We need a complete wrist for our six-axis robot: the last two axes, tilt and roll, for a payload of 150 kg. The load's centre can sit 300 mm in front of the tool face and 200 mm off the roll axis, in any pose. Tilt is ±120° at 150°/s and roll is ±300° at 210°/s. Both axes must hold the load when the power drops. If the controller ever runs past the end of the tilt, something has to catch the load before metal hits metal. I don't want more than 0.3 mm of play at the tool face when you rock the tilt.

The arm around it is fixed. The forearm ends in a 150 mm spigot with eight M12 screws on a 176 mm circle and a 12 mm dowel, and it passes nothing but cables, through its open middle and a 56 mm wide gap at its edge. The controller expects the two axes to cross, 415 mm from the forearm face and 200 mm behind the tool face. The tool side is ISO 9409-1-125-6-M10. The cabinet has 400 V servo drives and 24 V outputs, and the robot's base reads resolvers. Keep the wrist under 130 kg. With it straight, stay within 420 mm along the tilt axis and 280 mm across. It will see dust and coolant splash.

We sell about 800 a year, on new robots and through dealers who stock the wrist as one exchange unit with its cables on. Their mechanics should be able to change either motor with hand tools, without opening the gears. I'm aiming at €7,000 to make one, so every expensive unit has to earn its place.

---

**What the load asks of each axis**

The load's centre lies up to 500 mm in front of the tilt axis and 200 mm off the roll axis, so its longest lever about the tilt is √(500² + 200²) = 539 mm. That makes 150 × 9.81 × 0.539 = 792 N m. The roll sees 150 × 9.81 × 0.2 = 294 N m. At 150°/s a 3,000 rpm motor allows a reduction of 120:1 for the tilt, and at 210°/s up to 85:1 for the roll, where I take 81.

For the tilt I take an 8 N m servo: 8 × 119.7 × 0.94 for three spur stages gives 900 N m. The 108 N m left over the payload would carry 45 kg, my estimate for everything that tilts, at 245 mm. Its centre lies well within 200 mm, so this holds. The peak is 1,800 N m. For the roll, 6.3 × 81 × 0.8 gives just over 405 N m.

**A tilt drive that lies beside its axis**

The obvious layout puts a reducer and a motor in line on each axis. For the roll that works: a bought two-stage cycloidal reducer, rated 412 N m and with its own output bearing, sits in front of a motor that points back into the fork. For the tilt it doesn't. The tilting housing is 190 high. Even a roll-sized reducer (61) and motor (186) beyond it make 437, over the 420 limit before any cheek is drawn.

The tilt motor therefore stands in the fork's root, parallel to the tilt axis and 285.5 behind it. A bought reducer on the axis, driven from there, would still fit. But it would be a second precision unit with twice the torque of the first, and the cost aim speaks against it. I use three spur meshes in the broad lower cheek: 24:115 at module 1, 14:76 at module 2 and 15:69 at module 3. The output wheel is 211 over its teeth. With a rim 18 thick round it the cheek is 252 across, inside the 280 limit.

The gears are 16MnCr5, hobbed and case-hardened. They are cut thin by 0.075 % of the diameter, which the quench gives back. Only the output wheel and its pinion keep stock on their flanks, and are ground once hard, to run out by no more than 0.03 and 0.015 against their bearing seats. I estimate flank stresses of up to 1,420 MPa at the peak torque, against 1,500 for the steel.

The output wheel is also the lower trunnion. Ten M12 on an 80 circle hold it to the tilt housing by friction: 10 × 60 kN × 0.12 × 0.040 m = 2,880 N m. The most the drive can put through them is the brake's 20 × 119.7 = 2,390 N m.

**Bearings in two cheeks that spring**

Each cheek carries a 120 × 150 × 16 deep-groove bearing, 225 apart. At the peak the mesh pushes with 1,800 / 0.1035 / cos 25° = 19.2 kN, 29.5 outside the lower bearing, which takes 19.2 × 254.5 / 225 = 21.7 kN of its static 33. The payload's couple adds 792 / 0.225 = 3.5 kN. A stop on the brake alone brings the sum to about 32 kN, which leaves almost nothing.

An angular-contact pair would be stiffer on paper, but the cheeks spring, and a ball in a deep groove can bear on either side. A shim under the upper hub, ground for each wrist, draws the pair together by 0.2.

The inner rings are pressed on their trunnions on the bench. The outer rings slide into ground seats, so no press force ever passes through the balls. Seats to H6 would leave up to 0.043 of play, so each is ground to its own measured ring, with 0.003 to 0.015.

**Taking the play out of spur gears**

Each intermediate shaft runs in two tapered bearings, held in eccentric bushes with 0.25 of throw. A spindle through the hollow shaft turns both bushes together. This sets the output and second meshes to 0.04 at their tightest tooth. The first mesh has no setting and takes what is left, but the angle it leaves reaches the tilt axis divided by 25. A steel bridge on six posts carries the lower bushes, and it comes off to let the shafts in.

**Castings and shared motors**

Fork and tilt housing are ductile iron, sand-cast round cores. Aluminium would save weight, but at well under half the stiffness the cheeks would spring more than twice as far, and 130 kg leaves room for iron. The bearing seats are ground in line after milling. The covers over the gears and the tilt motor carry little, so they are cast in A356 with walls of 4 to 5 mm at the gear pan.

The two motors share housing, shields, cap, shaft, brake, resolver and pinion; only the stack differs, 56 against 44. That makes 1,600 of each piece a year. The housing is sawn from an extruded profile that already has its screw ports and wire way. The shields are milled from plate. Stators, rotors, brakes, resolvers, bearings and seals are bought.

A nose on the front shield brings the front bearing to 31 from the pinion's middle, because a shaft that leans there loads the teeth on one edge.

**Cables through the turning hub**

The roll motor's two cables, 9 and 7 thick, could hang in a loop outside, where fixtures would catch them. I take them up through the upper trunnion instead, a hub with a 76 bore. They wind nearly three times round the axis at a radius of 28.5. Full tilt changes that radius by about 4, so the thicker cable reaches 28.5 + 4 + 4.5 = 37 inside a radius of 38. At the other end of the tilt it bends to 24.5, or 2.7 times its thickness, where moving cables usually need at least 7. Before release both cables must become bundles of thin cores, or the hub must grow. A guide under a bracket ties the last turn, and the cables leave by a channel toward the forearm's gap. An open cup would catch chips and coolant right over the hub, so a 2 mm steel cover on six M5 screws shuts it from above. The spare length is coiled on the root for shipping.

**Building it and getting back in**

The roll unit is built on the bench and slid between the cheeks. The output wheel goes in from below and the hub from above, each with its bearing on. The tilt motor drops into a dry room in the root. The two intermediate shafts go in together, already in mesh, then the spindles, lower bushes, posts and bridge. The play is set, the bearings are preloaded, and the case is closed and half filled with oil.

Either motor comes out on four long screws, with its pinion, and the gear cover stays on. The roll motor's plugs are unscrewed through the hub, with the cup's cover and the cable bracket off, and it slides out sideways at 90° of tilt. The tilt motor is lifted out by two M8 eye bolts once the cover over it is off. The load must be propped first, since each brake leaves with its motor. The service instructions then have the propped load unbolted from the tool flange before a motor is loosened, so that only the wrist's own weight is left to prop.

**Against the brief**

None of the changes that this text still calls for is in the model yet: it still has the rubber stops, the thick cables in the hub and the loose upper bushes, and it lacks the tilt motor's own cables, the hand hole and the seals at both ends of the cable way.

- Payload: tilt met, 900 N m against 792 plus own weight. Roll met on torque, 405 against 294. The reducer's output bearing sees about 615 N m of tilting moment, which its supplier must confirm.
- Speed: met, 3,000 / 119.7 rpm = 150°/s and 3,000 / 81 rpm = 222°/s.
- Range: met, ±120° with the stops at 124°, and ±300°, which only the controller limits.
- Holding without power: met, 2,390 and 1,620 N m against at most 900 and 294. A stop on the brake alone takes two of the three tilt meshes past 1,500 MPa and the lower main bearing close to its static limit, so life after such stops is to be tested. Whether the roll reducer stands 1,620 N m in such a stop is for its supplier to confirm.
- Catching an overrun: missed with these stops, and to be tested with new ones. The payload's 150 × 0.539² = 44 kg m², with some 15 for the wrist and the geared-up rotor, carries 200 J at 2.62 rad/s, and the rubber stop that is hit has some 15 mm to absorb it. If the motor still drives or the load falls that way, that work comes on top. Some 50 cm³ of rubber takes only about 50 J, so before release each stop must become a crush tube for 200 + (1,800 + 900) × 0.087 = 435 J in its 5°, renewed after a hit. The fork's nose and the main bearings have to be worked out for its 29 kN, and so has the roll reducer's output bearing, since it is the tool flange that hits the stop.
- Play: to be tested. With H6 seats, meshes 0.14 and bearing seats 0.13 would make 0.27 mm at the tightest teeth, and 0.017 of run-out in the output mesh would use up the last 0.03. Seats ground to their rings cut their share to 0.05, at some cost. The ground output mesh runs out by up to 0.045, which adds 0.045 × 2 × tan 25° × 200 / 103.5 = 0.08. So 0.14 + 0.05 + 0.08 = 0.27 holds at any tooth of that mesh, and 0.03 is left for the run-out of the other two. In the second mesh 0.05 of run-out takes nearly all of that, and whether it can stay unground has to be measured. The sum leaves out the upper eccentric bushes, which slide in the fork with 0.02 of play and have no lock screw. They can add up to 0.02 × 200 / 103.5 = 0.04, more than is left, so they must be ground to their bores or locked too.
- Forearm, tool and axis positions: met in the sizes given, with a 150 seat, eight M12 on 176, a 12 dowel hole, a 56 gap, axes at 415 and 200, and six M10 on 125. Where the forearm's screws sit on their circle isn't given; the model's uneven 20° and 52° from the dowel's line must be checked against its drawing.
- Mass: about 118.5 kg by estimate, to be weighed.
- Size: met, 370 of 420 along the tilt axis with the cables run into the arm, and 252 of 280 across.
- Dust and splash: gears and motors are sealed. The cable cup is covered from above, but its mouth toward the forearm, 72 wide and 26 high, stays open for the cables. Missed there until a seal that fits round both cables is worked out. The hub is also open below, round the roll motor, where splash can reach the plugs; that gap needs a seal too.
- Supply and cables: met for 400 V motors, 24 V brakes and resolvers. The roll motor's cables are on, though bent too tightly in the hub; the tilt motor has only two sockets for cables from the forearm, so "cables on" is missed there. Its own two must be plugged in and coiled up with the others. Their room opens only to the forearm face, so their way out of it and what holds their coil have to be worked out.
- Motor change: met for the gears, but missed on hand tools for the tilt motor. The tilt motor's plugs are reached from the forearm face, so that job starts by taking the wrist off the arm. For hand tools to be enough, the root needs a hand hole with a sealed cover beside them. How large it can be so close to the forearm's screws, with the root still stiff enough, has to be worked out. Whether a hand with a key gets at both plugs in the narrow gap behind the motor is to be tried on a mock-up.
- €7,000: not costed, so open until castings, gears and bought units are priced at 800 a year. Spur gears in place of a second reducer, the shared motor pieces and the extruded housing serve it.

design.py (build123d, millimetres) builds the pieces and their assembly, and ends with product, the parts list, where each made piece names the folder of its shop programs. Its other words: bodies: what moves as one, the first standing still; joins: how the copies of a body hold; joints: a tree, each at 0 in the pose drawn; couples: gears, screws, belts and cables; cables: drawn only; order: each copy with the way it comes from, and how far; show: about six seconds of the product at work; part_of: the larger machine; in_place: wound, tied or threaded where it sits; yearly: how many are made in a year; spec: the ratings, loads, sizes and flows of such a product; drives: what moves each axis; tools: tool points with their payload; unit: two parts of one bought reducer or screw; tolerances: datums, sizes and fits that matter, by piece. Part 1 of 3:

FILE: design.py
"""Two-axis wrist of an industrial robot for a payload of 150 kg: tilt (axis 5) and roll (axis 6), lying on its gear cheek."""

import functools
from math import acos, atan2, cos, degrees, pi, radians, sin, tan

from build123d import *


# Places count from the wrist centre: x toward the forearm, z along the tilt axis toward the cable cup.


def ring_of(radius, angles, centre=(0, 0)):
    return [(centre[0] + radius * cos(radians(a)), centre[1] + radius * sin(radians(a))) for a in angles]


def both_sides(*spots):
    return [(x, side * y) for x, y in spots for side in (1, -1)]


def four_ways(x, y, centre=0):
    return both_sides((centre + x, y), (centre - x, y))


DRAFT, EDGE_R, ROOT_R = 1, 4, 2  # of the castings: outer edges and inner corners
LEAD_IN = 0.5
LIGHT_PRESS, PRESS, SHRINK_FIT = 0.012, 0.04, 0.08  # on the diameter of a shaft that carries torque
BEARING_FIT, MAIN_BEARING_FIT = 0.012, 0.02  # m5, on the diameter of a bearing's journal
CUP_FIT = 0.02  # N7, off the diameter of a bearing's seat
GROUND_SLIP, SLIP, SHIELD_SLIP = 0.02, 0.04, 0.1  # off the diameter of a spigot
RING_EDGE_R = 0.6  # of a bought ring
PITCH = {3: 0.5, 4: 0.7, 5: 0.8, 6: 1, 8: 1.25, 10: 1.5, 12: 1.75, 16: 1.5, 36: 1.5}  # M16 and M36 are fine threads
CLEARANCE_HOLE = {3: 3.4, 4: 4.5, 5: 5.5, 6: 6.6, 8: 9, 10: 11, 12: 13.5}
RUN_OUT = 2.5  # pitches drilled beyond a blind thread
# Depths of the blind threads and dowel holes
THREAD = {"cover": 11, "post": 19, "cup": 10, "lid": 21, "forearm": 20, "zero": 8, "reducer": 17, "tie": 15, "hub": 16, "top plate": 10,
          "brake": 9, "resolver": 8, "shield": 11, "cap": 7, "lift": 13, "shaft end": 11, "tool": 18}
DOWEL_HOLE = {"forearm": 14, "hub": 12, "wheel": 14, "tool": 10, "flange": 11, "stop": 8}

# Axis 5 gear train as (module, pinion, wheel, shift of the pinion), 119.7:1
FIRST_MESH, SECOND_MESH, OUTPUT_MESH = (1, 24, 115, 0), (2, 14, 76, 0.35), (3, 15, 69, 0.35)
PRESSURE_ANGLE = {1: 20, 2: 25, 3: 25}  # by module
# The play of a mesh by its module, at the tightest tooth; the eccentric bushes set that of the last two meshes.
BACKLASH = {1: 0.06, 2: 0.04, 3: 0.04}
FIRST_WHEEL_PLAY = 0.04  # more, off the first wheel's teeth: its mesh has no setting, and takes up what the other two leave
QUENCH_GROWTH = 0.00075  # of the diameter; the gears are drawn as hardened, and the output mesh as ground after that
SECOND_X = OUTPUT_MESH[0] * (OUTPUT_MESH[1] + OUTPUT_MESH[2]) / 2
FIRST_X = SECOND_X + SECOND_MESH[0] * (SECOND_MESH[1] + SECOND_MESH[2]) / 2
TILT_MOTOR_X = FIRST_X + FIRST_MESH[0] * (FIRST_MESH[1] + FIRST_MESH[2]) / 2
TILT_MOTOR_Z = -100
OUTPUT_TEETH_Z, FIRST_TEETH_Z, SECOND_TEETH_Z = (-160, -119), (-148, -134), (-183, -161)
LOWER_JOURNAL_Z, FIRST_SHOULDER_Z = SECOND_TEETH_Z[0] - 1, -153  # the second wheel runs 1 above the lower bearing cones
SECOND_JOURNAL_Z, FIRST_JOURNAL_Z = -118, -133  # where the upper bearing cones sit
FIRST_SEAT_D, SECOND_SEAT_D, SHAFT_BORE = 24, 38, 9
WHEEL_KEY, SECOND_KEY = (8, 7, 4, 18), (10, 8, 5, 22)  # DIN 6885: width, height, depth in the shaft, length
TAPER_BEARING, TAPER_CUP_W, CAGE_ROOM = (20, 42, 15), 12, (32, 1.5)  # 32004 X; diameter and depth of the relief behind a cup
MAIN_BEARING = (120, 150, 16)  # 6824, deep groove, C3 for its pressed inner ring: as the cheeks spring, its balls bear on either side of the groove
MAIN_PRELOAD, MAIN_GIVE = 0.2, 0.17  # how far the shim draws the pair together, and what cheeks and races give of that; they are drawn unsprung
MAIN_SEAL, SEAL_LEAD_IN = (115, 140, 7), (109.5, 6)  # DIN 3760: the diameter at which the lip meets the trunnion, and the cone's length
LOWER_BEARING_Z, UPPER_BEARING_Z = -118, 107
SEAL_Z = LOWER_BEARING_Z + MAIN_BEARING[2]
MAIN_SEAT_D = MAIN_BEARING[1]  # ground to its own ring with 0.003 to 0.015 of play: each main bearing slides in on its trunnion, and the preload keeps it on its shoulder
CUP_SEAT_D = TAPER_BEARING[1] - CUP_FIT

# Each intermediate shaft runs in two eccentric bushes, which a spindle through the shaft turns together
BUSH_D, BUSH_FLOOR, BUSH_THROW = 48, 4, 0.25  # a quarter turn either way opens or closes a mesh by 0.23
BUSH_Z = (TAPER_BEARING[2] - TAPER_CUP_W, TAPER_BEARING[2] + BUSH_FLOOR)  # from the back face of the bearing's cone
BUSH_SPOTS = [(SECOND_X, BUSH_THROW), (FIRST_X, BUSH_THROW)]
BUSH_SEATS = [(spot, z + BUSH_Z[0] - 1, z + BUSH_Z[1]) for spot, z in zip(BUSH_SPOTS, (SECOND_JOURNAL_Z, FIRST_JOURNAL_Z))]  # in the fork: place, mouth, floor
SPINDLE_D, SPINDLE_FLAT, SPINDLE_PLAY, SPINDLE_FLOAT = 8, 2.5, 0.05, 0.3

# Fork: gear cheek
CHEEK_R, CHEEK_TOP, RIM_Z, RIM_W = 126, -95, -137, 18
CHEEK_KNEE, CHEEK_TAIL, KNEE_R, TAIL_R = 190, (360, 71), 150, 36
BEVEL, BEVEL_END, BEVEL_RUN_OUT = 26, 48, 28
CHEEK_BOSS_R, CHEEK_BOSS_Z, SEAL_LIP_D = 78, -91.5, 128
GEAR_ROOM_Z, GEAR_ROOM_TAIL_Z = -105, -114
MAIN_BOSS_R, SHAFT_BOSS_R, POST_BOSS_R, TIE_BOSS_R, TIE_BOSS_Z = 86, 30, 13, 9, -124
SHAFT_DOME_R, SHAFT_DOME_Z = 26, -91  # on the cheek, over the second shaft's upper bush
COVER_SCREW_R, FRONT_SCREW_ANGLES = CHEEK_R - 8, range(90, 271, 45)
SIDE_SCREWS = {(110, COVER_SCREW_R): 90, (225, 106): 72, (305, 80): 72, (352, 28): 0}  # each with the way out of the rim
COVER_SCREWS = ring_of(COVER_SCREW_R, FRONT_SCREW_ANGLES) + both_sides(*SIDE_SCREWS)
POSTS = both_sides((89, 81), (185, 68), (274, 48))
FEED_RIB_W, FEED_RIB_Z = 18, -115  # a rib from the rim through each front post's boss feeds the main bearing's boss as it freezes

# Fork: root, cable arm and cup
ROOT_PLAN = [(135, 96), (222, 110), (349, 107.5), (415, 100)]
ROOT_TOP, ROOT_BOTTOM, ROOT_KNEE = 88, -93, 270
NOSE_X, NOSE_HALF, NOSE_ANGLE, HAUNCH_Z, HAUNCH_ANGLE, NOSE_FLARE = 166, 31, 57, 33, 40, 14
ROOT_WALL, ROOT_ROOM_Z, ROOT_ROOM_END = 18, (-104, 68), 385
PINION_HOLE_D = 68
ARM_Z, ARM_TOP, PANEL_DEPTH, BEAD_W = 104, 117, 3, 7
CUP_R, CUP_WALL, CUP_TOP, CUP_STEP_R, CUP_STEP_Z, CUP_FLOOR = 97, 7, 146, 84, 131, 124
CUP_BOSS_R, CUP_BOSS_Z, CUP_SHOULDER_D = 82, 102, 140
CHANNEL_HALF, CHANNEL_WALL = 44, 8
CHANNEL_TOP = [(122, CUP_TOP), (176, 115), (218, 100)]
CUP_SCREWS = ring_of(CUP_R - CUP_WALL, range(45, 360, 90)) + both_sides((111, 36))
CUP_COVER_T = 2
ZERO_X, ZERO_NOTCH_Z, SIGHT_SLOT = -88, 121, (22, 18, 94.5)  # slot: width, height, radius of its floor

# Fork: forearm face
REAR_FLANGE_X, REAR_X = ROOT_PLAN[2][0], ROOT_PLAN[3][0]
REAR_CORNER, REAR_CHAMFER, LUG_TOP = (72, 98), 28, [(47, 100), (43, 104), (0, 105)]
LUG_GAP, LUG_GAP_Z = 56, 86
REAR_PILOT_D, REAR_PILOT_DEPTH, REAR_WINDOW_D = 150, 8, 144
REAR_SCREWS = ring_of(88, (20, 52, 128, 160, 200, 232, 308, 340))
REAR_DOWEL = (88, 0)

# Covers
LID_SIZE, LID_R, LID_Z, LID_T, LID_DOME = (153, 188), 22, 85, 6, (112, 132, 5)
LID_SCREWS, LID_SPOT, LID_GAP = four_ways(56, 78, TILT_MOTOR_X), (20, 1.5), 1.5
GASKET_T, GASKET_SQUEEZE, COVER_T, COVER_WALL, COVER_SEAT_T = 1, 0.2, 12, 5, 7
COVER_Z, LID_SEAT_Z = RIM_Z - GASKET_T + GASKET_SQUEEZE, LID_Z - GASKET_T + GASKET_SQUEEZE
SCALLOP_D, SCALLOP_OUT = 20, 4.5  # each screw of the gear cover sits in a scallop that opens the rim
SCALLOP_WAYS = [*FRONT_SCREW_ANGLES, *[side * angle for angle in SIDE_SCREWS.values() for side in (1, -1)]]
SCALLOPS = [ring_of(SCALLOP_OUT, (angle,), spot)[0] for spot, angle in zip(COVER_SCREWS, SCALLOP_WAYS)]
SHALLOW_PAN_Z, FLOOR_Z, PAN_EDGE_R = -168, -217, 30
DEEP_PAN, DEEP_PAN_R = [(30, 36), (62, 102), (130, 102), (308, 68)], (45, 36, 90, 36)
OIL_PLUGS, OIL_PLUG_Z = [(-60, 0), (328, 0)], -175

# Bridge over the intermediate shafts
BRIDGE_Z, BRIDGE_SEAT_Z, BRIDGE_HEAD_Z = (-210, -185), -204, -193
BRIDGE_EAR_R, NUT_THREAD, LOCK_Z, LOCK_L = 12, 36, -200.5, 10  # a set screw locks each lower bush at its floor
KEEL, KEEL_R = [(SECOND_X - BUSH_D / 2 - LOCK_L, 60), (FIRST_X + BUSH_D / 2 + LOCK_L, 36)], 12
POST_D, POST_SOCKET = 20, 3  # each end of a post stands so deep in a bored socket
POST_Z = (BRIDGE_Z[1] - POST_SOCKET, RIM_Z + POST_SOCKET)

# Tilt housing
FACE_X, SHOULDER_X, ROLL_MOTOR_X = -117, -94, -58
RIM_R, RIM_FLAT_Z, DECK_Z, FLANK_Y, DECK_Y = 94, 82, 83, 87, 69
NOTCH = [(-56, 20), (26, 74)]
FOOT_R, FOOT_Z, NECK_R, NECK_Z, ZERO_BLOCK_HALF = 75, -90, 67, 100, 37
GREASE_ROOM = [(69, -88), (50, -75)]
GREASE_PLUG_X, GREASE_PLUG_Y = -93, 84  # the far plug lets air and old grease out
PLUG_HEAD, PLUG_L = (21, 4.5), 10.5  # DIN 908 M16 x 1.5 on its sealing ring
TOP_PLATE_Z, TOP_PLATE_T = 80.5, 1.5
TOP_PLATE = [(FACE_X, 47), (-97, 67), (-90, 67)]
TOP_PLATE_SCREWS = both_sides((-96, 58))
ZERO_PLATE, ZERO_SCREW_Y, ZERO_SEAM_Z, ZERO_SCREW_DROP = (70, 17, 1.5), 28, 102.5, 8
SCALE_SCREWS, INDEX_SCREWS = ([(y, z) for y in (ZERO_SCREW_Y, -ZERO_SCREW_Y)] for z in (ZERO_SEAM_Z - ZERO_SCREW_DROP, ZERO_SEAM_Z + ZERO_SCREW_DROP + 2))

# Hollow hub and output wheel
HUB_BORE, HUB_PILOT_D, HUB_FLANGE_D, HUB_TOP, HUB_SEAT_Z, SHIM_T = 76, 84, 128, 126, 117, 2
HUB_SCREWS, HUB_DOWELS, HUB_JACKS = ring_of(50, range(30, 360, 60)), ring_of(50, (240,)), ring_of(54, (45, 225))
PILOT_DEPTH, WHEEL_PILOT_D, WHEEL_WEB_Z, WHEEL_POCKET_D, WHEEL_RECESS = 5, 50, -114, 100, (176, -137)
SEALING_CAP_H = 10
WHEEL_SCREW_D, WHEEL_CIRCLE_R, WHEEL_DOWEL_ANGLES = 12, 40, (90, 270)  # the screws carry the torque by friction, and the dowels clock the wheel
WHEEL_SCREWS = ring_of(WHEEL_CIRCLE_R, [angle for angle in range(0, 360, 30) if angle not in WHEEL_DOWEL_ANGLES])
WHEEL_DOWELS, WHEEL_DOWEL_POSITION = ring_of(WHEEL_CIRCLE_R, WHEEL_DOWEL_ANGLES), 0.02

# Both motors, along their own z from the mounting face
BARREL, BARREL_CORNER, BARREL_R = (62, 74), (52, 64), 12
TIE_SCREWS = four_ways(44, 56)
TILT_TIE_SCREWS = [(TILT_MOTOR_X + x, y) for x, y in TIE_SCREWS]
SHIELD_SCREWS, SHIELD_SINK = [(32, 63), (-32, -63)], (10, 5.5)  # they keep a motor together while its tie screws are out
CAP_SCREWS, CAP_SCREW_SPOT_D = [(-34, 64.5), (34, -64.5)], 8  # and these keep its cap on
LIFT_THREADS, LIFT_BOSS_R, LIFT_BOSS_H = [(45, 0), (-45, 0)], 9, 20  # M8 in the cap, for the eye bolts that draw a motor out
CASING_CORD, CASING_RING_R, CASING_RING_STRAIGHT, CASING_GROOVE = 2, 58.5, 10, (2.5, 1.5)  # an O-ring in each joint of the casing
HOUSING_Z, REAR_SHIELD_Z, CAP_FLANGE_Z, CAP_END = (12, 129), 141, 147, 186
CAP_WALL, CAP_SCALLOPS, CAP_SCALLOP_R, CAP_SPOT = 5, four_ways(54, 67), 25, (16, 1.5)
MOTOR_PILOT_D, MOTOR_PILOT_L, SPIGOT_L = 80, 10, 4
MOTOR_NOSE_D, MOTOR_NOSE_Z = 60, -22  # it carries the front bearing close to the pinion
STATOR_D, STATOR_BORE, STATOR_END, WINDING_L, REAR_BORE, PROFILE_BORE = 110, 66, 113, 9, 105, 102
STATOR_SEAT_D = STATOR_D - 0.1  # shrunk on
STATOR_SCREW_Z, DOG_POINT = 93, (4, 3)  # a set screw's point stands in the stator, and holds it when the hot housing lets go
TILT_STACK, ROLL_STACK = 56, 44
WIRE_WAY_Y, WIRE_WAY_D = -57, 8
LEAD_Z, LEAD_Y, LEAD_FACE = 46, 20, 59
SOCKET_H, SOCKET_L, SOCKET_WELL, CONTACT_R = 3.5, 6, (13, 6), 4.5  # so low that a motor slides in and out with its sockets on
MOTOR_BEARING, FRONT_BEARING_Z, REAR_BEARING_Z = (25, 47, 12), -12, 120  # 6005
WAVE_WASHER, WAVE_GAP = (37, 46.5, 0.5), 1.2  # it preloads both bearings, holds the rotor forward in any pose and takes up the housing's growth
REAR_SEAT_Z = REAR_BEARING_Z + MOTOR_BEARING[2] + WAVE_GAP
MOTOR_SEAL = (25, 40, 7)
MOTOR_SEAL_Z = MOTOR_NOSE_Z + MOTOR_SEAL[2]
BRAKE_D, BRAKE_L, BRAKE_SEAT_D, BRAKE_HUB_D, BRAKE_SCREWS = 92, 24, 30, 44, ring_of(41, (0, 120, 240))
RESOLVER_D, RESOLVER_L, RESOLVER_RECESS, RESOLVER_SCREWS = 52, 22, 2, ring_of(32, (60, 180, 300))
EARTH_SCREWS, TERMINAL = ring_of(50.5, (30,)), (4.3, 7, 0.8)
ROTOR_SEAT_D, COLLAR_D, SHAFT_END_D = 35, 40, 12
PINION_Z, PINION_KEY, END_WASHER = (-49, -25), (4, 4, 2.5, 20), (5.3, 15, 2)  # DIN 6885, DIN 7349
SEAT_PAD_H, SEAT_PAD_R, MOTOR_ROOM_GAP = 3, 32, 4.5
CORD, GROOVE_W, GROOVE_DEPTH = 2.5, 3.2, 2

# Roll reducer, 81:1, along its own z from the output face
OUTPUT_X, REDUCER_NOSE_R, REDUCER_PILOT_D = -166, 79.7, 154
REDUCER_Z = (1, 24, FACE_X - OUTPUT_X, 61)  # nose, rim, pilot, end
REDUCER_SCREWS = ring_of(86.5, (25, 60, 120, 155, 205, 240, 300, 335))  # y, z
PINS, PIN_D, PIN_CIRCLE_R, ECCENTRICITY, DISC_Z, DISC_T = 40, 6, 63, 1.2, (22, 34), 11
CRANK_TEETH, CRANK_GEAR_Z = 48, (63, 73)
CRANK_R = FIRST_MESH[0] * (FIRST_MESH[1] + CRANK_TEETH) / 2
CRANK_BEARING, CRANK_BEARING_Z, NEEDLE_BEARING = (15, 30, 11), (10, 46), (20, 28, DISC_T)
ROLL_BEARING, ROLL_BEARING_Z, ROLL_SEAL = (120, 144, 12), (9, 46), (126, 144, 7)
CARRIER_SCREWS = ring_of(39, (73, 107, 253, 287))
ROLL_RATIO = 1 + PINS * CRANK_TEETH / FIRST_MESH[1]
ROLL_INDEX_Z, ROLL_INDEX_ARC, ROLL_INDEX_T, ROLL_INDEX_TICK, GLUE_FILM = (2, 17), 30, 0.8, 10, 0.05  # the plate on top of the nose

# Tool flange, ISO 9409-1-125-6-M10; its x points to the dowel
FLANGE_X, FLANGE_D, FLANGE_TURN = -200, 160, 288
TOOL_PILOT_D, TOOL_PILOT_DEPTH, RECESS_D, RECESS_DEPTH = 80, 8, 76, 20
TOOL_SCREWS, TOOL_DOWEL = ring_of(62.5, range(30, 360, 60)), (62.5, 0)
FLANGE_SCREWS = ring_of(42, (90, 270)) + ring_of(47, (55, 125, 235, 305))
FLANGE_SINK_D, FLANGE_SINK_DEPTH, FLANGE_SPIGOT = 24, 22, (56, 5)
RIM_MARKS, RIM_MARK_D, RIM_MARK_DEPTH = [(172, 14), (180, 13), (222, 19)], 2.5, 2  # angle, distance from the face
FLANGE_DOWEL_R, FLANGE_DOWEL_ANGLE = 52, 22  # the spigot centres the flange on the reducer, and a diamond pin clocks it
FLANGE_DOWELS = ring_of(FLANGE_DOWEL_R, (FLANGE_DOWEL_ANGLE,))
DIAMOND_D, DIAMOND_L, DIAMOND_LAND, DIAMOND_FLANK = 8, 10, 1.6, 30  # shank and head are equally long; the flanks' angle
DIAMOND_FIT, DIAMOND_PLAY = 0.02, 0.03  # p6 on the shank's diameter, so that it can't turn, and off the head's
FLANGE_T = OUTPUT_X - FLANGE_X

# Stops, cable bracket and guide
STOP_BASE, STOP_TIP, STOP_H, STOP_W, STOP_ALONG, STOP_SCREW, STOP_SINK_D = 60, 9, 39, 46, 54, (-14, 0), 15
STOP_PLATE, STOP_PIN, STOP_PIN_D, STOP_PIN_HOLE_D = (50, 40, 6), (-4, 11), 6, 6.5  # the pin lets a stop seat one way only
BRACKET_Z, BRACKET_T, BRACKET_HALF, BRACKET_END, BRACKET_HOLE_D, BEND_R = 140, 3, 29, 62, 18, 2.5
EAR_Y, EAR_STEP_X, EAR_ANGLE, EAR_END, BRACKET_BOSS_Z = (20, 34), 76, 60, 90, 129
BRACKET_SCREWS = both_sides((83, 27))
GUIDE_R, GUIDE_BEAD_R, GUIDE_H, GUIDE_WALL, GUIDE_MOUTH_X = 28, 33, 17, 2.5, 12
TIE_ANGLES = (200, 275)
POWER_CABLE_D, SIGNAL_CABLE_D, LEAD_D, TAIL_OFF = 9, 7, 2.5, 4.5
ELBOW_R, ELBOW_H, SPOUT_OFF, SPOUT_L, SPOUT_RISE = 10, 12, 6.5, 8, 12  # the plugs on the roll motor
POWER_POLES, SIGNAL_POLES = 6, 8  # three phases, earth and brake; three resolver pairs and thermistor


def figure(points, plane=Plane.XY, radii=None):
    """A polygon on a plane; radii rounds the corners that it names by their index."""
    with BuildSketch(plane) as sketch:
        with BuildLine():
            Polyline(*points, close=True)
        make_face()
        for index, radius in (radii or {}).items():
            fillet(sketch.vertices().sort_by_distance((*points[index], 0))[0], radius)
    return sketch.sketch


def mirrored(points):
    """A half outline and its image in the first axis, as one loop."""
    return [*points, *[(u, -v) for u, v in reversed(points) if v]]


def lathe(*points, radii=None, mode=Mode.ADD):
    """Revolves an outline of (radius, z) about z."""
    revolve(figure(points, Plane.XZ, radii), Axis.Z, mode=mode)


def discs(spots, radius, low, high, plane=Plane.XY, mode=Mode.ADD):
    with BuildSketch(plane.offset(low)) as sketch:
        with Locations(*spots):
            Circle(radius)
    extrude(sketch.sketch, high - low, dir=plane.z_dir, mode=mode)


def bore(spots, d, start, end, plane=Plane.XY, lead_in=0):
    """Round holes from start to end along the plane's normal, with a chamfer at the mouth."""
    way = 1 if end > start else -1
    mouth = [(d / 2 + lead_in, start), (d / 2, start + way * lead_in)] if lead_in else [(d / 2, start)]
    with BuildPart() as hole:
        lathe((0, start), *mouth, (d / 2, end), (0, end))
    add([plane.location * Pos(*spot) * hole.part for spot in spots], mode=Mode.SUBTRACT)


def tap_drill(size):
    return round(size - PITCH[size] + 0.001, 1)


def tapped(spots, size, start, depth, plane=Plane.XY):
    """Blind threads from start; depth carries the direction."""
    run_out = RUN_OUT * PITCH[size] * (1 if depth > 0 else -1)
    bore(spots, size, start, start + depth, plane)
    bore(spots, tap_drill(size), start, start + depth + run_out, plane)


def drawn(points, radii=None, reach=130):
    """A side outline (x, z), drawn with draft to both sides of the parting at y = 0."""
    with BuildPart() as block:
        extrude(figure(points, Plane.XZ, radii), reach, both=True, taper=DRAFT)
    return block.part


def ridges(part, least=12):
    """The edges at which two faces of a part meet at more than the least angle."""
    faces = {}
    for face in part.faces():
        for edge in face.edges():
            faces.setdefault(edge, []).append(face)
    return [edge for edge, pair in faces.items() if len(pair) == 2 and pair[0].normal_at(edge @ 0.5).get_angle(pair[1].normal_at(edge @ 0.5)) > least]


def ridges_at(part, level, axis=Axis.Z):
    return ShapeList(ridges(part, 30)).filter_by(Plane(origin=axis.position, z_dir=axis.direction)).filter_by_position(axis, level - 0.01, level + 0.01)


def cheek_outline(z, inset=0):
    with BuildSketch(Plane.XY.offset(z)) as sketch:
        add(figure(mirrored([(0, CHEEK_R), (CHEEK_KNEE, CHEEK_R), CHEEK_TAIL]), radii={1: KNEE_R, 2: TAIL_R, 3: TAIL_R, 4: KNEE_R}))
        Circle(CHEEK_R)
        if inset:
            offset(amount=-inset)
    return sketch.sketch


def barrel(plane, grow=0, corner=BARREL_R):
    """The motors' section: four arcs with rounded corners."""
    x, y, cx, cy = (size + grow for size in (*BARREL, *BARREL_CORNER))
    with BuildSketch(plane) as sketch:
        with BuildLine():
            for side in (1, -1):
                ThreePointArc((side * cx, -cy), (side * x, 0), (side * cx, cy))
                ThreePointArc((-cx, side * cy), (0, side * y), (cx, side * cy))
        make_face()
        fillet(sketch.vertices(), corner + 2 * grow)
    return sketch.sketch


def oval(z, radius):
    """The line of a motor's casing rings, which goes round the wire way."""
    with BuildSketch(Plane.XY.offset(z)) as sketch:
        SlotCenterToCenter(CASING_RING_STRAIGHT, 2 * radius, rotation=90)
    return sketch.sketch


def nose_plane(side, along=0):
    """One face of the root's nose: x along it toward the forearm, z out of it."""
    way = Vector(cos(radians(NOSE_ANGLE)), side * sin(radians(NOSE_ANGLE)))
    return Plane(Vector(NOSE_X, side * NOSE_HALF) + way * along, x_dir=way, z_dir=(-abs(way.Y), side * way.X, 0))


def nose_relief(side, inset=0):
    """The room that one face of the nose leaves for the tilting reducer: flared below, with a haunch above."""
    face = nose_plane(side, -150)
    top, foot = ARM_TOP + 10, CHEEK_TOP - 3
    overhang = (top - HAUNCH_Z) * tan(radians(HAUNCH_ANGLE))
    flare = [(NOSE_FLARE, foot - 20), (NOSE_FLARE, foot), (0, foot + NOSE_FLARE)] if not inset else [(0, foot - 20)]
    outline = [(0, HAUNCH_Z), (overhang, top), (250, top), (250, foot - 20), *flare]
    across = Plane(face.origin - face.z_dir * inset, x_dir=face.z_dir, z_dir=face.z_dir.cross(Vector(0, 0, 1)))
    with BuildPart() as relief:
        extrude(figure(outline, across, {0: 20} if inset else {0: 20, 6: 25}), 400, dir=face.x_dir)
    return relief.part


@functools.cache
def gear_cheek():
    tail, low = CHEEK_TAIL[0] + 5, RIM_Z - 20
    bevel = [(CHEEK_R - BEVEL - 2, CHEEK_TOP + 2), (CHEEK_R + 4, CHEEK_TOP + 2), (CHEEK_R + 4, CHEEK_TOP - BEVEL - 4)]
    with BuildPart() as cheek:
        extrude(cheek_outline(RIM_Z), 60)
        add(drawn([(-135, low), (tail, low), (tail, CHEEK_TOP), (-135, CHEEK_TOP)]), mode=Mode.INTERSECT)
        revolve(figure(bevel, Plane.YZ), Axis.Z, 180, mode=Mode.SUBTRACT)
        for side in (1, -1):
            section = figure([(side * y, z) for y, z in bevel], Plane.YZ.offset(BEVEL_END))
            extrude(section, BEVEL_END, dir=(-1, 0, 0), mode=Mode.SUBTRACT)
            extrude(section, 2 * BEVEL, dir=Vector(BEVEL_RUN_OUT, side * BEVEL).normalized(), mode=Mode.SUBTRACT)
        fillet([edge for edge in ridges(cheek.part) if edge.center().Z > RIM_Z + 1], EDGE_R)
        with BuildPart():
            extrude(cheek_outline(CHEEK_TOP - 12), 22)
            extrude(figure(mirrored([(ROOT_KNEE - 15, 0), (ROOT_KNEE - 10, 130), (tail, 130)])), 150, both=True, mode=Mode.INTERSECT)
        with BuildPart():
            lathe((0, CHEEK_BOSS_Z), (CHEEK_BOSS_R - 3, CHEEK_BOSS_Z), (CHEEK_BOSS_R + 8, CHEEK_TOP - 5), (0, CHEEK_TOP - 5))
            add(drawn([(-100, low), (100, low), (100, CHEEK_BOSS_Z - 0.1), (-100, CHEEK_BOSS_Z - 0.1)]), mode=Mode.INTERSECT)
        with BuildPart():
            with Locations((SECOND_X, 0, CHEEK_TOP - 3)):
                Cone(SHAFT_DOME_R + 11, SHAFT_DOME_R, SHAFT_DOME_Z - CHEEK_TOP + 3, align=(Align.CENTER, Align.CENTER, Align.MIN))
            add(drawn([(0, low), (tail, low), (tail, SHAFT_DOME_Z - 0.1), (0, SHAFT_DOME_Z - 0.1)]), mode=Mode.INTERSECT)
    return cheek.part


@functools.cache
def root_and_arm():
    arm_end, foot, end, high = ROOT_PLAN[0][0], CHEEK_TOP - 7, REAR_FLANGE_X + 4, ARM_TOP + 8
    nose = [(NOSE_X - 36, high), (NOSE_X - 36, ARM_Z + 6), (NOSE_X, HAUNCH_Z), (NOSE_X, foot + 4 + NOSE_FLARE), (NOSE_X - NOSE_FLARE - 4, foot)]
    with BuildPart() as root:
        add(drawn([*nose, (250, foot), (285, ROOT_BOTTOM), (end, ROOT_BOTTOM), (end, high)], {2: 20, 3: 25, 5: 40, 6: 40}))
        add([nose_relief(1), nose_relief(-1)], mode=Mode.SUBTRACT)
        add(drawn([(-5, ARM_Z), (arm_end + 35, ARM_Z), (arm_end + 35, high), (-5, high)]))
        add(drawn([(-10, -150), (end + 10, -150), (end + 10, ROOT_TOP), (ROOT_KNEE, ROOT_TOP), (arm_end, ARM_TOP), (-10, ARM_TOP)], {3: 60, 4: 40}), mode=Mode.INTERSECT)
        extrude(figure(mirrored([(0, ROOT_PLAN[0][1]), *ROOT_PLAN]), radii={1: 150, 2: 150, 7: 150, 8: 150}), 150, both=True, mode=Mode.INTERSECT)
        sides = [edge for edge in ridges(root.part, 25) if all(abs(v.Y) > ROOT_PLAN[0][1] - 1 for v in edge.vertices()) and 1 < edge.center().X < end - 3]
        fillet([edge for edge in sides if edge.center().Z > (ARM_Z + 5 if edge.center().X < arm_end else ROOT_BOTTOM + 3)], EDGE_R)
    return root.part


@functools.cache
def rear_flange(stock=0):
    (_, wide), (_, narrow), (corner_y, corner_z) = *ROOT_PLAN[2:], REAR_CORNER
    slope = (corner_z - REAR_CHAMFER) + narrow - wide
    front = [(0, ROOT_BOTTOM), (wide - 5, ROOT_BOTTOM + 2), (wide, ROOT_BOTTOM + 7), (wide, slope), REAR_CORNER, *LUG_TOP]
    rear = [(0, -corner_z - 2), (corner_y, -corner_z), (narrow, REAR_CHAMFER - corner_z), (narrow, corner_z - REAR_CHAMFER), REAR_CORNER, *LUG_TOP]
    sections = [figure([*half, *[(-y, z) for y, z in half[-2:0:-1]]], Plane.YZ.offset(x), dict.fromkeys((1, 2, 3, 4, 10, 11, 12, 13), 2 * EDGE_R))
                for half, x in ((front, REAR_FLANGE_X), (rear, REAR_X))]
    with BuildPart() as flange:
        loft(sections, ruled=True)
        if stock:
            extrude(sections[1], 2 * stock, dir=(1, 0, 0))
            add(drawn(mirrored([(REAR_FLANGE_X - 10, 120), (REAR_X + 1.6 * stock, 120)])), mode=Mode.INTERSECT)
    return flange.part


@functools.cache
def cable_cup(stock=0):
    top = CUP_TOP + stock
    with BuildPart() as cup:
        lathe((0, ARM_Z - 1), (CUP_R, ARM_Z - 1), (CUP_R, top), (0, top))
        add(drawn([(-110, ARM_Z), (110, ARM_Z), (110, top + 10), (-110, top + 10)]), mode=Mode.INTERSECT)
        fillet([edge for edge in ridges(cup.part) if edge.center().Z < ARM_TOP], EDGE_R - 1)
        with BuildPart():
            lathe((0, CUP_BOSS_Z), (CUP_BOSS_R - 4, CUP_BOSS_Z), (CUP_BOSS_R + 2, ARM_Z + 4), (0, ARM_Z + 4))
            add(drawn([(-110, CUP_BOSS_Z + 0.1), (110, CUP_BOSS_Z + 0.1), (110, top), (-110, top)]), mode=Mode.INTERSECT)
        wall = [(60, ARM_Z + 6), (60, top), (CHANNEL_TOP[0][0] - 2 * stock, top), *CHANNEL_TOP[1:], (CHANNEL_TOP[-1][0], ROOT_TOP), (NOSE_X, ROOT_TOP), (NOSE_X - 30, ARM_Z + 6)]
        extrude(figure(wall, Plane.XZ), CHANNEL_HALF, both=True)
    return cup.part


@functools.cache
def cable_room():
    """The inside of the cup and its channel, the gap between the lugs, and the sunk panels of the arm."""
    high, inner = CUP_TOP + 10, CHANNEL_HALF - CHANNEL_WALL
    with BuildPart() as room:
        lathe((0, CUP_FLOOR), (CUP_STEP_R, CUP_FLOOR), (CUP_STEP_R, CUP_STEP_Z - 2), (CUP_R - CUP_WALL, CUP_STEP_Z + 2), (CUP_R - CUP_WALL, high), (0, high), radii={1: 3, 3: 4})
        extrude(figure([(50, CUP_FLOOR), (105, CUP_FLOOR), (CHANNEL_TOP[-1][0] + 6, ROOT_TOP + 5), (CHANNEL_TOP[-1][0] + 6, high), (50, high)], Plane.XZ, {1: 30}), inner, both=True)
        discs(CUP_SCREWS, 6.5, CUP_FLOOR - 10, high, mode=Mode.SUBTRACT)
        with BuildSketch(Plane.XY.offset(CUP_FLOOR - 1)):
            with Locations(*both_sides((BRACKET_SCREWS[0][0], BRACKET_SCREWS[0][1] + 6))):
                SlotCenterToCenter(12, 15, rotation=90)
        extrude(amount=BRACKET_BOSS_Z + 1 - CUP_FLOOR, mode=Mode.SUBTRACT)
        with BuildSketch(Plane.YZ.offset(REAR_FLANGE_X - 10)):
            with Locations((0, LUG_GAP_Z + 20)):
                RectangleRounded(LUG_GAP, 40, 3)
        extrude(amount=90)
        with BuildSketch(Plane.XY.offset(ARM_TOP - PANEL_DEPTH - 2)) as panels:
            with Locations((ROOT_PLAN[0][0] / 2 - 1, 0)):
                Rectangle(ROOT_PLAN[0][0], 2 * (ROOT_PLAN[0][1] - BEAD_W))
            Circle(CUP_R + 3, mode=Mode.SUBTRACT)
            Rectangle(400, 2 * CHANNEL_HALF + 6, mode=Mode.SUBTRACT)
            fillet(panels.vertices(), 4)
        extrude(amount=10)
    return room.part


@functools.cache
def gear_room(stock=0):
    """The oil room of the gear cheek, with its bearing bosses, posts and feed ribs."""
    low = RIM_Z - 10
    with BuildPart() as room:
        extrude(cheek_outline(low, RIM_W), GEAR_ROOM_TAIL_Z - low)
        with BuildPart():
            loft([cheek_outline(GEAR_ROOM_TAIL_Z, RIM_W), cheek_outline(GEAR_ROOM_Z, RIM_W + GEAR_ROOM_Z - GEAR_ROOM_TAIL_Z)], ruled=True)
            extrude(figure(mirrored([(-130, 130), (NOSE_X, 130)])), 150, both=True, mode=Mode.INTERSECT)
        discs([(0, 0)], MAIN_BOSS_R, LOWER_BEARING_Z + 1 - stock, 0, mode=Mode.SUBTRACT)
        for spot, mouth, _ in BUSH_SEATS:
            discs([spot], SHAFT_BOSS_R, mouth - stock, 0, mode=Mode.SUBTRACT)
        discs(POSTS, POST_BOSS_R, RIM_Z - stock, 0, mode=Mode.SUBTRACT)
        with BuildSketch(Plane.XY.offset(FEED_RIB_Z)):
            for x, y in POSTS[:2]:
                Rectangle(2 * CHEEK_R, FEED_RIB_W, rotation=degrees(atan2(y, x)), align=(Align.MIN, Align.CENTER))
        extrude(amount=-FEED_RIB_Z, mode=Mode.SUBTRACT)
        fillet(ridges_at(room.part, GEAR_ROOM_Z), ROOT_R)
        fillet([edge for edge in ridges_at(room.part, GEAR_ROOM_TAIL_Z).filter_by(GeomType.CIRCLE) if edge.radius in (POST_BOSS_R, SHAFT_BOSS_R)], ROOT_R)
        discs(TILT_TIE_SCREWS, TIE_BOSS_R, TIE_BOSS_Z, 0, mode=Mode.SUBTRACT)  # their threads are blind, to keep the oil in
    return room.part


@functools.cache
def motor_room(stock=0):
    """The dry room of the root: it holds the tilt motor and opens to the top and to the forearm."""
    floor, ceiling = ROOT_ROOM_Z
    side, front = ROOT_PLAN[2][1] - ROOT_WALL, NOSE_X + ROOT_WALL
    with BuildPart() as room:
        with BuildSketch(Plane.YZ.offset(NOSE_X - 30)) as section:
            add(figure([(-side, -ceiling - 4), (-side, ceiling), (side, ceiling), (side, -ceiling - 4), (side - 28, floor), (28 - side, floor)]))
            fillet(section.vertices(), 12)
        extrude(amount=REAR_FLANGE_X - NOSE_X + 20)
        with BuildSketch(Plane.YZ.offset(REAR_FLANGE_X - 10)):
            RectangleRounded(2 * side - 24, 2 * ceiling + 4, 45)
        extrude(amount=ROOT_ROOM_END - REAR_FLANGE_X + 10)
        extrude(figure([(front - 20, ceiling + 10), (front, HAUNCH_Z + 3), (front, floor - 5), (REAR_X, floor - 5), (REAR_X, ceiling + 10)], Plane.XZ), 130, both=True, mode=Mode.INTERSECT)
        add([nose_relief(1, ROOT_WALL), nose_relief(-1, ROOT_WALL)], mode=Mode.SUBTRACT)
        discs([(0, 0)], REAR_WINDOW_D / 2, ROOT_ROOM_END - 5, REAR_X + 10, Plane.YZ)
        motor = Plane((TILT_MOTOR_X, 0, floor))
        extrude(barrel(motor, MOTOR_ROOM_GAP), LID_Z + 20 - floor)
        extrude(barrel(motor, corner=SEAT_PAD_R), TILT_MOTOR_Z + stock - floor, mode=Mode.SUBTRACT)
        fillet([edge for edge in ridges(room.part, 30) if edge.center().X < front + 45 and edge.bounding_box().size.Z > 20], EDGE_R)
    return room.part


@functools.cache
def fork_skin(stock=0):
    with BuildPart() as skin:
        add(gear_cheek())
        add(root_and_arm())
        add(rear_flange(stock))
        add(cable_cup(stock))
    return skin.part


def lid_outline(z, grow=0):
    with BuildSketch(Plane((TILT_MOTOR_X, 0, z))) as sketch:
        RectangleRounded(LID_SIZE[0] + 2 * grow, LID_SIZE[1] + 2 * grow, LID_R + grow)
    return sketch.sketch


STOP_SEATS = [nose_plane(side, STOP_ALONG) for side in (-1, 1)]


@functools.cache
def make_fork():
    centre, motor = [(0, 0)], [(TILT_MOTOR_X, 0)]
    with BuildPart() as fork:
        add(fork_skin())
        add([cable_room(), gear_room(), motor_room()], mode=Mode.SUBTRACT)
        # gear side
        bore(centre, MAIN_SEAT_D, LOWER_BEARING_Z + 1, SEAL_Z, lead_in=1)
        bore(centre, MAIN_SEAL[1], SEAL_Z, SEAL_Z + MAIN_SEAL[2], lead_in=LEAD_IN)
        bore(centre, SEAL_LIP_D, SEAL_Z, CHEEK_BOSS_Z + 1)
        for spot, mouth, floor in BUSH_SEATS:
            bore([spot], BUSH_D, mouth, floor, lead_in=LEAD_IN)
        bore(motor, MOTOR_PILOT_D, TILT_MOTOR_Z, TILT_MOTOR_Z - MOTOR_PILOT_L - 0.5, lead_in=1)
        bore(motor, PINION_HOLE_D, TILT_MOTOR_Z, RIM_Z)
        tapped(TILT_TIE_SCREWS, 8, TILT_MOTOR_Z, -THREAD["tie"])
        tapped(COVER_SCREWS, 6, RIM_Z, THREAD["cover"])
        bore(POSTS, POST_D, RIM_Z, POST_Z[1], lead_in=LEAD_IN)
        tapped(POSTS, 10, POST_Z[1], THREAD["post"])
        # cup side
        bore(centre, MAIN_SEAT_D, CUP_FLOOR, UPPER_BEARING_Z, lead_in=1)
        bore(centre, CUP_SHOULDER_D, UPPER_BEARING_Z, CUP_BOSS_Z - 1)
        tapped(CUP_SCREWS, 5, CUP_TOP, -THREAD["cup"])
        tapped(BRACKET_SCREWS, 5, BRACKET_BOSS_Z, -THREAD["cup"])
        extrude(lid_outline(LID_SEAT_Z, LID_GAP), 40, mode=Mode.SUBTRACT)
        tapped(LID_SCREWS, 10, LID_SEAT_Z, -THREAD["lid"])
        # forearm face
        bore(centre, REAR_PILOT_D, REAR_X, REAR_X - REAR_PILOT_DEPTH, Plane.YZ, 1)
        tapped(REAR_SCREWS, 12, REAR_X, -THREAD["forearm"], Plane.YZ)
        bore([REAR_DOWEL], 12, REAR_X, REAR_X - DOWEL_HOLE["forearm"], Plane.YZ, LEAD_IN)
        # seat of the zero plate, its sighting slot, and the stops
        extrude(figure([(ZERO_X, CUP_BOSS_Z - 1), (ZERO_X, ZERO_NOTCH_Z), (-110, ZERO_NOTCH_Z), (-110, CUP_BOSS_Z - 1)], Plane.XZ), 60, both=True, mode=Mode.SUBTRACT)
        with BuildSketch(Plane.YZ.offset(-SIGHT_SLOT[2])):
            with Locations((0, ZERO_NOTCH_Z)):
                RectangleRounded(SIGHT_SLOT[0], 2 * SIGHT_SLOT[1], 4)
        extrude(amount=-10, mode=Mode.SUBTRACT)
        tapped(INDEX_SCREWS, 4, ZERO_X, THREAD["zero"], Plane.YZ)
        for seat in STOP_SEATS:
            bore([STOP_SCREW], 8, 1, -ROOT_WALL - 1, seat)
            bore([STOP_PIN], STOP_PIN_D, 0, -DOWEL_HOLE["stop"], seat, LEAD_IN)
    return fork.part


def flank_section(x, middle, corner):
    """Across the tilt housing: two arcs, from the deck's edge over the flank, between two drafted decks."""
    edge_z = DECK_Z - corner * tan(radians(1.1 * DRAFT))
    with BuildSketch(Plane.YZ.offset(x)) as sketch:
        with BuildLine():
            for side in (1, -1):
                ThreePointArc((side * corner, -edge_z), (side * middle, 0), (side * corner, edge_z))
                Polyline((-corner, side * edge_z), (0, side * DECK_Z), (corner, side * edge_z))
        make_face()
        fillet([v for v in sketch.vertices() if abs(v.X) > 1], EDGE_R)
    return sketch.sketch


@functools.cache
def tilt_skin(stock=0):
    flat, foot, neck = (RIM_R**2 - RIM_FLAT_Z**2) ** 0.5, FOOT_Z - 2 * stock, NECK_Z + 2 * stock
    with BuildPart() as skin:
        sections = [flank_section(FACE_X, RIM_R, flat), flank_section(SHOULDER_X, FLANK_Y + 1, DECK_Y + 2), flank_section(NOTCH[1][0] + 4, FLANK_Y - 2, DECK_Y - 2)]
        loft(sections, ruled=True)
        if stock:
            extrude(sections[0], 2 * stock, dir=(-1, 0, 0))
        lathe((0, foot), (FOOT_R, foot), (FOOT_R, -60), (0, -60))
        lathe((0, 60), (NECK_R, 60), (NECK_R, neck), (0, neck))
        extrude(figure(mirrored([(ZERO_X - 1.5 * stock, 0), (ZERO_X - stock, ZERO_BLOCK_HALF), (-40, ZERO_BLOCK_HALF)]), Plane.XY.offset(70)), neck - 70, dir=(0, 0, 1))
        front, top, bottom = (FACE_X - 1.9 * stock, neck - 0.1, foot + 0.1) if stock else (FACE_X - 10, neck + 10, foot - 10)
        add(drawn([(front, top), (90, top), (90, NOTCH[1][1]), *mirrored(NOTCH[::-1]), (90, -NOTCH[1][1]), (90, bottom), (front, bottom)], {3: 15, 4: 6, 5: 6, 6: 15}), mode=Mode.INTERSECT)
    return skin.part


ROLL_MOTOR_PLANE = Plane((ROLL_MOTOR_X, 0, 0), x_dir=(0, 0, 1), z_dir=(1, 0, 0))


@functools.cache
def tilt_room(stock=0):
    """The motor's pocket and the reducer's grease room."""
    floor = ROLL_MOTOR_PLANE.offset(-SEAT_PAD_H)
    with BuildPart() as room:
        extrude(barrel(floor, MOTOR_ROOM_GAP), 150)
        extrude(barrel(floor, corner=SEAT_PAD_R), SEAT_PAD_H + stock, mode=Mode.SUBTRACT)
        fillet(ridges_at(room.part, floor.origin.X, Axis.X), ROOT_R)
        pilot = MOTOR_PILOT_D / 2 - stock
        outline = [(0, FACE_X - 10), (GREASE_ROOM[0][0], FACE_X - 10), *GREASE_ROOM, (pilot, GREASE_ROOM[1][1]), (pilot, 0), (0, 0)]
        revolve(figure([(x, r) for r, x in outline], radii={2: 8, 3: 8}), Axis.X)
        discs([(0, 0)], HUB_BORE / 2, 50, NECK_Z + 10)
    return room.part


@functools.cache
def make_tilt_housing():
    centre = [(0, 0)]
    with BuildPart() as housing:
        add(tilt_skin())
        add(tilt_room(), mode=Mode.SUBTRACT)
        # reducer and motor
        bore(centre, REDUCER_PILOT_D, FACE_X, OUTPUT_X + REDUCER_Z[3] + 1, Plane.YZ, 1)
        tapped(REDUCER_SCREWS, 8, FACE_X, THREAD["reducer"], Plane.YZ)
        bore(centre, MOTOR_PILOT_D, 0, -2, ROLL_MOTOR_PLANE, 1)
        tapped(TIE_SCREWS, 8, 0, -THREAD["tie"], ROLL_MOTOR_PLANE)
        # hub and output wheel
        bore(centre, HUB_PILOT_D, NECK_Z, NECK_Z - PILOT_DEPTH, lead_in=LEAD_IN)
        tapped(HUB_SCREWS, 8, NECK_Z, -THREAD["hub"])
        bore(HUB_DOWELS, 8, NECK_Z, NECK_Z - DOWEL_HOLE["hub"], lead_in=LEAD_IN)
        bore(centre, WHEEL_PILOT_D, FOOT_Z, FOOT_Z + PILOT_DEPTH, lead_in=LEAD_IN)
        bore(WHEEL_SCREWS, WHEEL_SCREW_D, FOOT_Z, -50)
        bore(WHEEL_DOWELS, 10, FOOT_Z, FOOT_Z + DOWEL_HOLE["wheel"], lead_in=LEAD_IN)
        # top plate, zero plate and grease plugs
        extrude(figure(mirrored([(FACE_X - 1, 80), (ZERO_X, 80)]), Plane.XY.offset(TOP_PLATE_Z)), 10, dir=(0, 0, 1), mode=Mode.SUBTRACT)
        tapped(TOP_PLATE_SCREWS, 6, TOP_PLATE_Z, -THREAD["top plate"])
        tapped(SCALE_SCREWS, 4, ZERO_X, THREAD["zero"], Plane.YZ)
        for side in (1, -1):
            bore([(GREASE_PLUG_X, 0)], PLUG_HEAD[0] + 2, side * 100, side * GREASE_PLUG_Y, Plane.XZ)
            bore([(GREASE_PLUG_X, 0)], 16, side * GREASE_PLUG_Y, side * 55, Plane.XZ)
    return housing.part


def deep_pan_outline(z, inset):
    with BuildSketch(Plane.XY.offset(z)) as sketch:
        add(figure(mirrored(DEEP_PAN), radii=dict(enumerate(DEEP_PAN_R + DEEP_PAN_R[::-1]))))
        if inset:
            offset(amount=-inset)
    return sketch.sketch

@functools.cache
def gear_cover_skin(stock=0):
    """A flange, a shallow pan under the output wheel and a deep pan under the bridge."""
    top, under = COVER_Z + stock, COVER_Z - COVER_T
    with BuildPart() as cover:
        loft([cheek_outline(under, 0.4), cheek_outline(top)], ruled=True)
        loft([cheek_outline(SHALLOW_PAN_Z, RIM_W - COVER_WALL + 2), cheek_outline(under, RIM_W - COVER_WALL)], ruled=True)
        loft([deep_pan_outline(FLOOR_Z, 2), deep_pan_outline(under, -1)], ruled=True)
        fillet(cover.faces().sort_by(Axis.Z)[0].edges(), PAN_EDGE_R)
        fillet(ridges_at(cover.part, SHALLOW_PAN_Z) + cover.faces().filter_by(Plane.XY).sort_by(Axis.Z)[-2].inner_wires()[0].edges(), ROOT_R)
        with Locations(*[(*spot, OIL_PLUG_Z - stock) for spot in OIL_PLUGS]):
            Cone(14, 15.5, under - OIL_PLUG_Z + stock, align=(Align.CENTER, Align.CENTER, Align.MIN))
    return cover.part


@functools.cache
def gear_cover_room():
    with BuildPart() as room:
        loft([deep_pan_outline(FLOOR_Z + COVER_WALL, COVER_WALL + 2), deep_pan_outline(COVER_Z - COVER_T + 3, COVER_WALL - 1)], ruled=True)
        fillet(room.faces().sort_by(Axis.Z)[0].edges(), PAN_EDGE_R - COVER_WALL)
        loft([cheek_outline(SHALLOW_PAN_Z + COVER_WALL, RIM_W + 0.4), cheek_outline(COVER_Z, RIM_W)], ruled=True)
        fillet(ridges_at(room.part, SHALLOW_PAN_Z + COVER_WALL), ROOT_R)
    return room.part


def make_gear_cover():
    with BuildPart() as cover:
        add(gear_cover_skin())
        add(gear_cover_room(), mode=Mode.SUBTRACT)
        bore(COVER_SCREWS, CLEARANCE_HOLE[6], COVER_Z, SHALLOW_PAN_Z)
        bore(SCALLOPS, SCALLOP_D, SHALLOW_PAN_Z, COVER_Z - COVER_SEAT_T)
        bore(OIL_PLUGS, 16, OIL_PLUG_Z, COVER_Z)
    return cover.part


def make_gasket():
    with BuildPart() as gasket:
        extrude(cheek_outline(0, 0.5), GASKET_T)
        extrude(cheek_outline(0, RIM_W - 0.5), GASKET_T, mode=Mode.SUBTRACT)
        bore(COVER_SCREWS, CLEARANCE_HOLE[6], 0, GASKET_T)
    return gasket.part


def make_motor_cover_gasket():
    with BuildPart() as gasket:
        extrude(lid_outline(0, -0.5), GASKET_T)
        extrude(barrel(Plane((TILT_MOTOR_X, 0, 0)), MOTOR_ROOM_GAP + 0.5), GASKET_T, mode=Mode.SUBTRACT)
        bore(LID_SCREWS, CLEARANCE_HOLE[10], 0, GASKET_T)
    return gasket.part


@functools.cache
def motor_cover_skin(stock=0):
    width, length, height = LID_DOME
    with BuildPart() as lid:
        with BuildSketch(Plane.XY.offset(-stock)):
            RectangleRounded(*LID_SIZE, LID_R)
        extrude(amount=LID_T + stock, taper=2 * DRAFT)
        with BuildSketch(Plane.XY.offset(LID_T)):
            RectangleRounded(width + 18, length + 18, 52)
        extrude(amount=height, taper=40)
        fillet([edge for edge in ridges(lid.part) if edge.center().Z > LID_T - 1 and abs(edge.center().X) < width / 2 + 10 and abs(edge.center().Y) < length / 2 + 10], EDGE_R)
    return lid.part


def motor_cover_room():
    width, length, height = LID_DOME
    with BuildPart() as room:
        with BuildSketch():
            RectangleRounded(width + 12, length + 12, 49)
        extrude(amount=height + 1, taper=45)
        fillet(room.faces().sort_by(Axis.Z)[-1].edges(), EDGE_R)
    return room.part


def make_motor_cover():
    with BuildPart() as lid:
        add(motor_cover_skin())
        add(motor_cover_room(), mode=Mode.SUBTRACT)
        spots = [(x - TILT_MOTOR_X, y) for x, y in LID_SCREWS]
        bore(spots, CLEARANCE_HOLE[10], 0, LID_T)
        bore(spots, LID_SPOT[0], LID_T + 10, LID_T - LID_SPOT[1])
    return lid.part


def tip_radius(module, teeth, shift=0):
    return module * (teeth / 2 + 1 + shift)


def toothed(module, teeth, shift=0, play=0):
    """A spur gear's involute outline, with a tooth on +x; it bears half of the mesh's play, and any of its own."""
    angle = radians(PRESSURE_ANGLE[module])
    base, tip, root = module * teeth / 2 * cos(angle), tip_radius(module, teeth, shift), module * (teeth / 2 - 1.25 + shift)
    start = max(base, root)

    def half_tooth(r):
        roll = acos(min(base / r, 1))
        return (pi / 2 + 2 * shift * tan(angle) - (BACKLASH[module] / 2 + play) / module) / teeth + tan(angle) - angle - tan(roll) + roll

    def spot(r, a):
        return r * cos(a), r * sin(a)

    radii = [start + (tip - start) * (k / 5) ** 1.5 for k in range(6)]
    with BuildLine() as tooth:
        for side in (1, -1):
            Spline(*[spot(r, side * half_tooth(r)) for r in radii])
            if root < start:
                Line(spot(root, side * half_tooth(start)), spot(start, side * half_tooth(start)))
        ThreePointArc(spot(tip, -half_tooth(tip)), (tip, 0), spot(tip, half_tooth(tip)))
        ThreePointArc(spot(root, half_tooth(start)), spot(root, pi / teeth), spot(root, 2 * pi / teeth - half_tooth(start)))
    return Face(Wire([edge.rotate(Axis.Z, 360 * k / teeth) for k in range(teeth) for edge in tooth.edges()]))


def teeth_between(span, module, teeth, shift=0, play=0):
    extrude(toothed(module, teeth, shift, play).moved(Pos(0, 0, span[0])), span[1] - span[0], dir=(0, 0, 1))


def keyway_depth(d, key):
    """From the axis to the floor of a hub's keyway, DIN 6885."""
    return d / 2 + key[1] - key[2] + 0.3


def keyed_bore(d, key, low, high):
    bore([(0, 0)], d, high, (low + high) / 2, lead_in=LEAD_IN)
    bore([(0, 0)], d, low, (low + high) / 2, lead_in=LEAD_IN)
    with Locations((0, 0, low)):
        Box(keyway_depth(d, key), key[0], high - low, align=(Align.MIN, Align.CENTER, Align.MIN), mode=Mode.SUBTRACT)


def key_plane(d, key, z):
    """The floor of a shaft's key seat, on its +x side."""
    return Plane((d / 2 - key[2], 0, z), x_dir=(0, 0, 1), z_dir=(1, 0, 0))


def key_seat(d, key, z, run_on=0):
    """For a key whose middle is at z; run_on opens the lower end."""
    with BuildSketch(key_plane(d, key, z - run_on / 2)) as seat:
        SlotOverall(key[3] + run_on, key[0])
    extrude(seat.sketch, key[1], mode=Mode.SUBTRACT)


def stepped(*steps):
    """A shaft's outline from (diameter, from, to) in rising z, with a lead-in at each outer corner."""
    points = [(0, steps[0][1])]
    for k, (d, low, high) in enumerate(steps):
        r = d / 2
        points += [(r - LEAD_IN, low), (r, low + LEAD_IN)] if k == 0 or steps[k - 1][0] < d - 2 * LEAD_IN else [(r, low)]
        points += [(r, high - LEAD_IN), (r - LEAD_IN, high)] if k == len(steps) - 1 or steps[k + 1][0] < d - 2 * LEAD_IN else [(r, high)]
    return [*points, (0, steps[-1][2])]


TRUNNION_STEPS = [(HUB_FLANGE_D, OUTPUT_TEETH_Z[1] - 1, LOWER_BEARING_Z), (MAIN_BEARING[0] + MAIN_BEARING_FIT, LOWER_BEARING_Z, SEAL_Z),
                  (MAIN_SEAL[0], SEAL_Z, FOOT_Z), (WHEEL_PILOT_D - SLIP, FOOT_Z, FOOT_Z + PILOT_DEPTH - 1)]
SEAL_CONE = [(SEAL_LEAD_IN[0] / 2, FOOT_Z), (MAIN_SEAL[0] / 2, FOOT_Z - SEAL_LEAD_IN[1])]


def make_output_wheel():
    """The tilt wheel with the lower trunnion, whose seal land passes clear through the bearing.

    A sealing cap shuts its pocket, so that no oil gets out by the screws."""
    module, _, teeth, shift = OUTPUT_MESH
    with BuildPart() as wheel:
        teeth_between(OUTPUT_TEETH_Z, module, teeth, -shift)
        lathe(*stepped(*TRUNNION_STEPS))
        lathe(*SEAL_CONE, (MAIN_SEAL[0] / 2, FOOT_Z), mode=Mode.SUBTRACT)
        bore([(0, 0)], WHEEL_RECESS[0], OUTPUT_TEETH_Z[0], WHEEL_RECESS[1], lead_in=LEAD_IN)
        bore([(0, 0)], WHEEL_POCKET_D, WHEEL_RECESS[1], WHEEL_WEB_Z, lead_in=LEAD_IN)
        bore(WHEEL_SCREWS, CLEARANCE_HOLE[WHEEL_SCREW_D], WHEEL_WEB_Z, FOOT_Z)
        bore(WHEEL_DOWELS, 10, FOOT_Z, FOOT_Z - DOWEL_HOLE["wheel"], lead_in=LEAD_IN)
    return wheel.part


FIRST_HUB = (40, FIRST_SHOULDER_Z, FIRST_JOURNAL_Z)


def make_first_wheel():
    with BuildPart() as wheel:
        teeth_between(FIRST_TEETH_Z, FIRST_MESH[0], FIRST_MESH[2], play=FIRST_WHEEL_PLAY)
        lathe(*stepped(FIRST_HUB))
        keyed_bore(FIRST_SEAT_D, WHEEL_KEY, *FIRST_HUB[1:])
    return wheel.part


def make_second_wheel():
    """Shrunk on: its seat holds 850 N m by friction alone, against 520 from the brake."""
    with BuildPart() as wheel:
        teeth_between(SECOND_TEETH_Z, SECOND_MESH[0], SECOND_MESH[2], -SECOND_MESH[3])
        keyed_bore(SECOND_SEAT_D, SECOND_KEY, *SECOND_TEETH_Z)
    return wheel.part


JOURNAL_D, JOURNAL_L = TAPER_BEARING[0] + BEARING_FIT, TAPER_BEARING[2] - 1
LOWER_JOURNAL = (JOURNAL_D, LOWER_JOURNAL_Z - JOURNAL_L, LOWER_JOURNAL_Z)
FIRST_SHAFT = [LOWER_JOURNAL, (2 * tip_radius(*SECOND_MESH[:2], SECOND_MESH[3]), LOWER_JOURNAL_Z, FIRST_SHOULDER_Z), (FIRST_SEAT_D + PRESS, *FIRST_HUB[1:]),
               (JOURNAL_D, FIRST_JOURNAL_Z, FIRST_JOURNAL_Z + JOURNAL_L)]
SECOND_SHAFT = [LOWER_JOURNAL, (SECOND_SEAT_D + SHRINK_FIT, LOWER_JOURNAL_Z, SECOND_TEETH_Z[1]),
                (2 * tip_radius(*OUTPUT_MESH[:2], OUTPUT_MESH[3]), SECOND_TEETH_Z[1], SECOND_JOURNAL_Z), (JOURNAL_D, SECOND_JOURNAL_Z, SECOND_JOURNAL_Z + JOURNAL_L)]
FIRST_KEY_SEAT = (FIRST_SEAT_D, WHEEL_KEY, sum(FIRST_HUB[1:]) / 2)
SECOND_KEY_SEAT = (SECOND_SEAT_D, SECOND_KEY, LOWER_JOURNAL_Z + SECOND_KEY[3] / 2)
SECOND_KEY_RUN_ON = SECOND_KEY[0] / 2 + 1


def pinion_shaft(steps, pinion, mesh, seat, run_on=0):
    with BuildPart() as shaft:
        lathe(*stepped(*steps))
        discs([(0, 0)], steps[pinion][0], *steps[pinion][1:], mode=Mode.SUBTRACT)
        teeth_between(steps[pinion][1:], mesh[0], mesh[1], mesh[3])
        key_seat(*seat, run_on)
        bore([(0, 0)], SHAFT_BORE, steps[0][1], steps[-1][2])
    return shaft.part


def make_first_shaft():
    return pinion_shaft(FIRST_SHAFT, 1, SECOND_MESH, FIRST_KEY_SEAT)


def make_second_shaft():
    return pinion_shaft(SECOND_SHAFT, 2, OUTPUT_MESH, SECOND_KEY_SEAT, SECOND_KEY_RUN_ON)


BUSH_STEPS = [(BUSH_D - GROUND_SLIP, *BUSH_Z)]
BUSH_FLOOR_Z = TAPER_BEARING[2] + CAGE_ROOM[1]
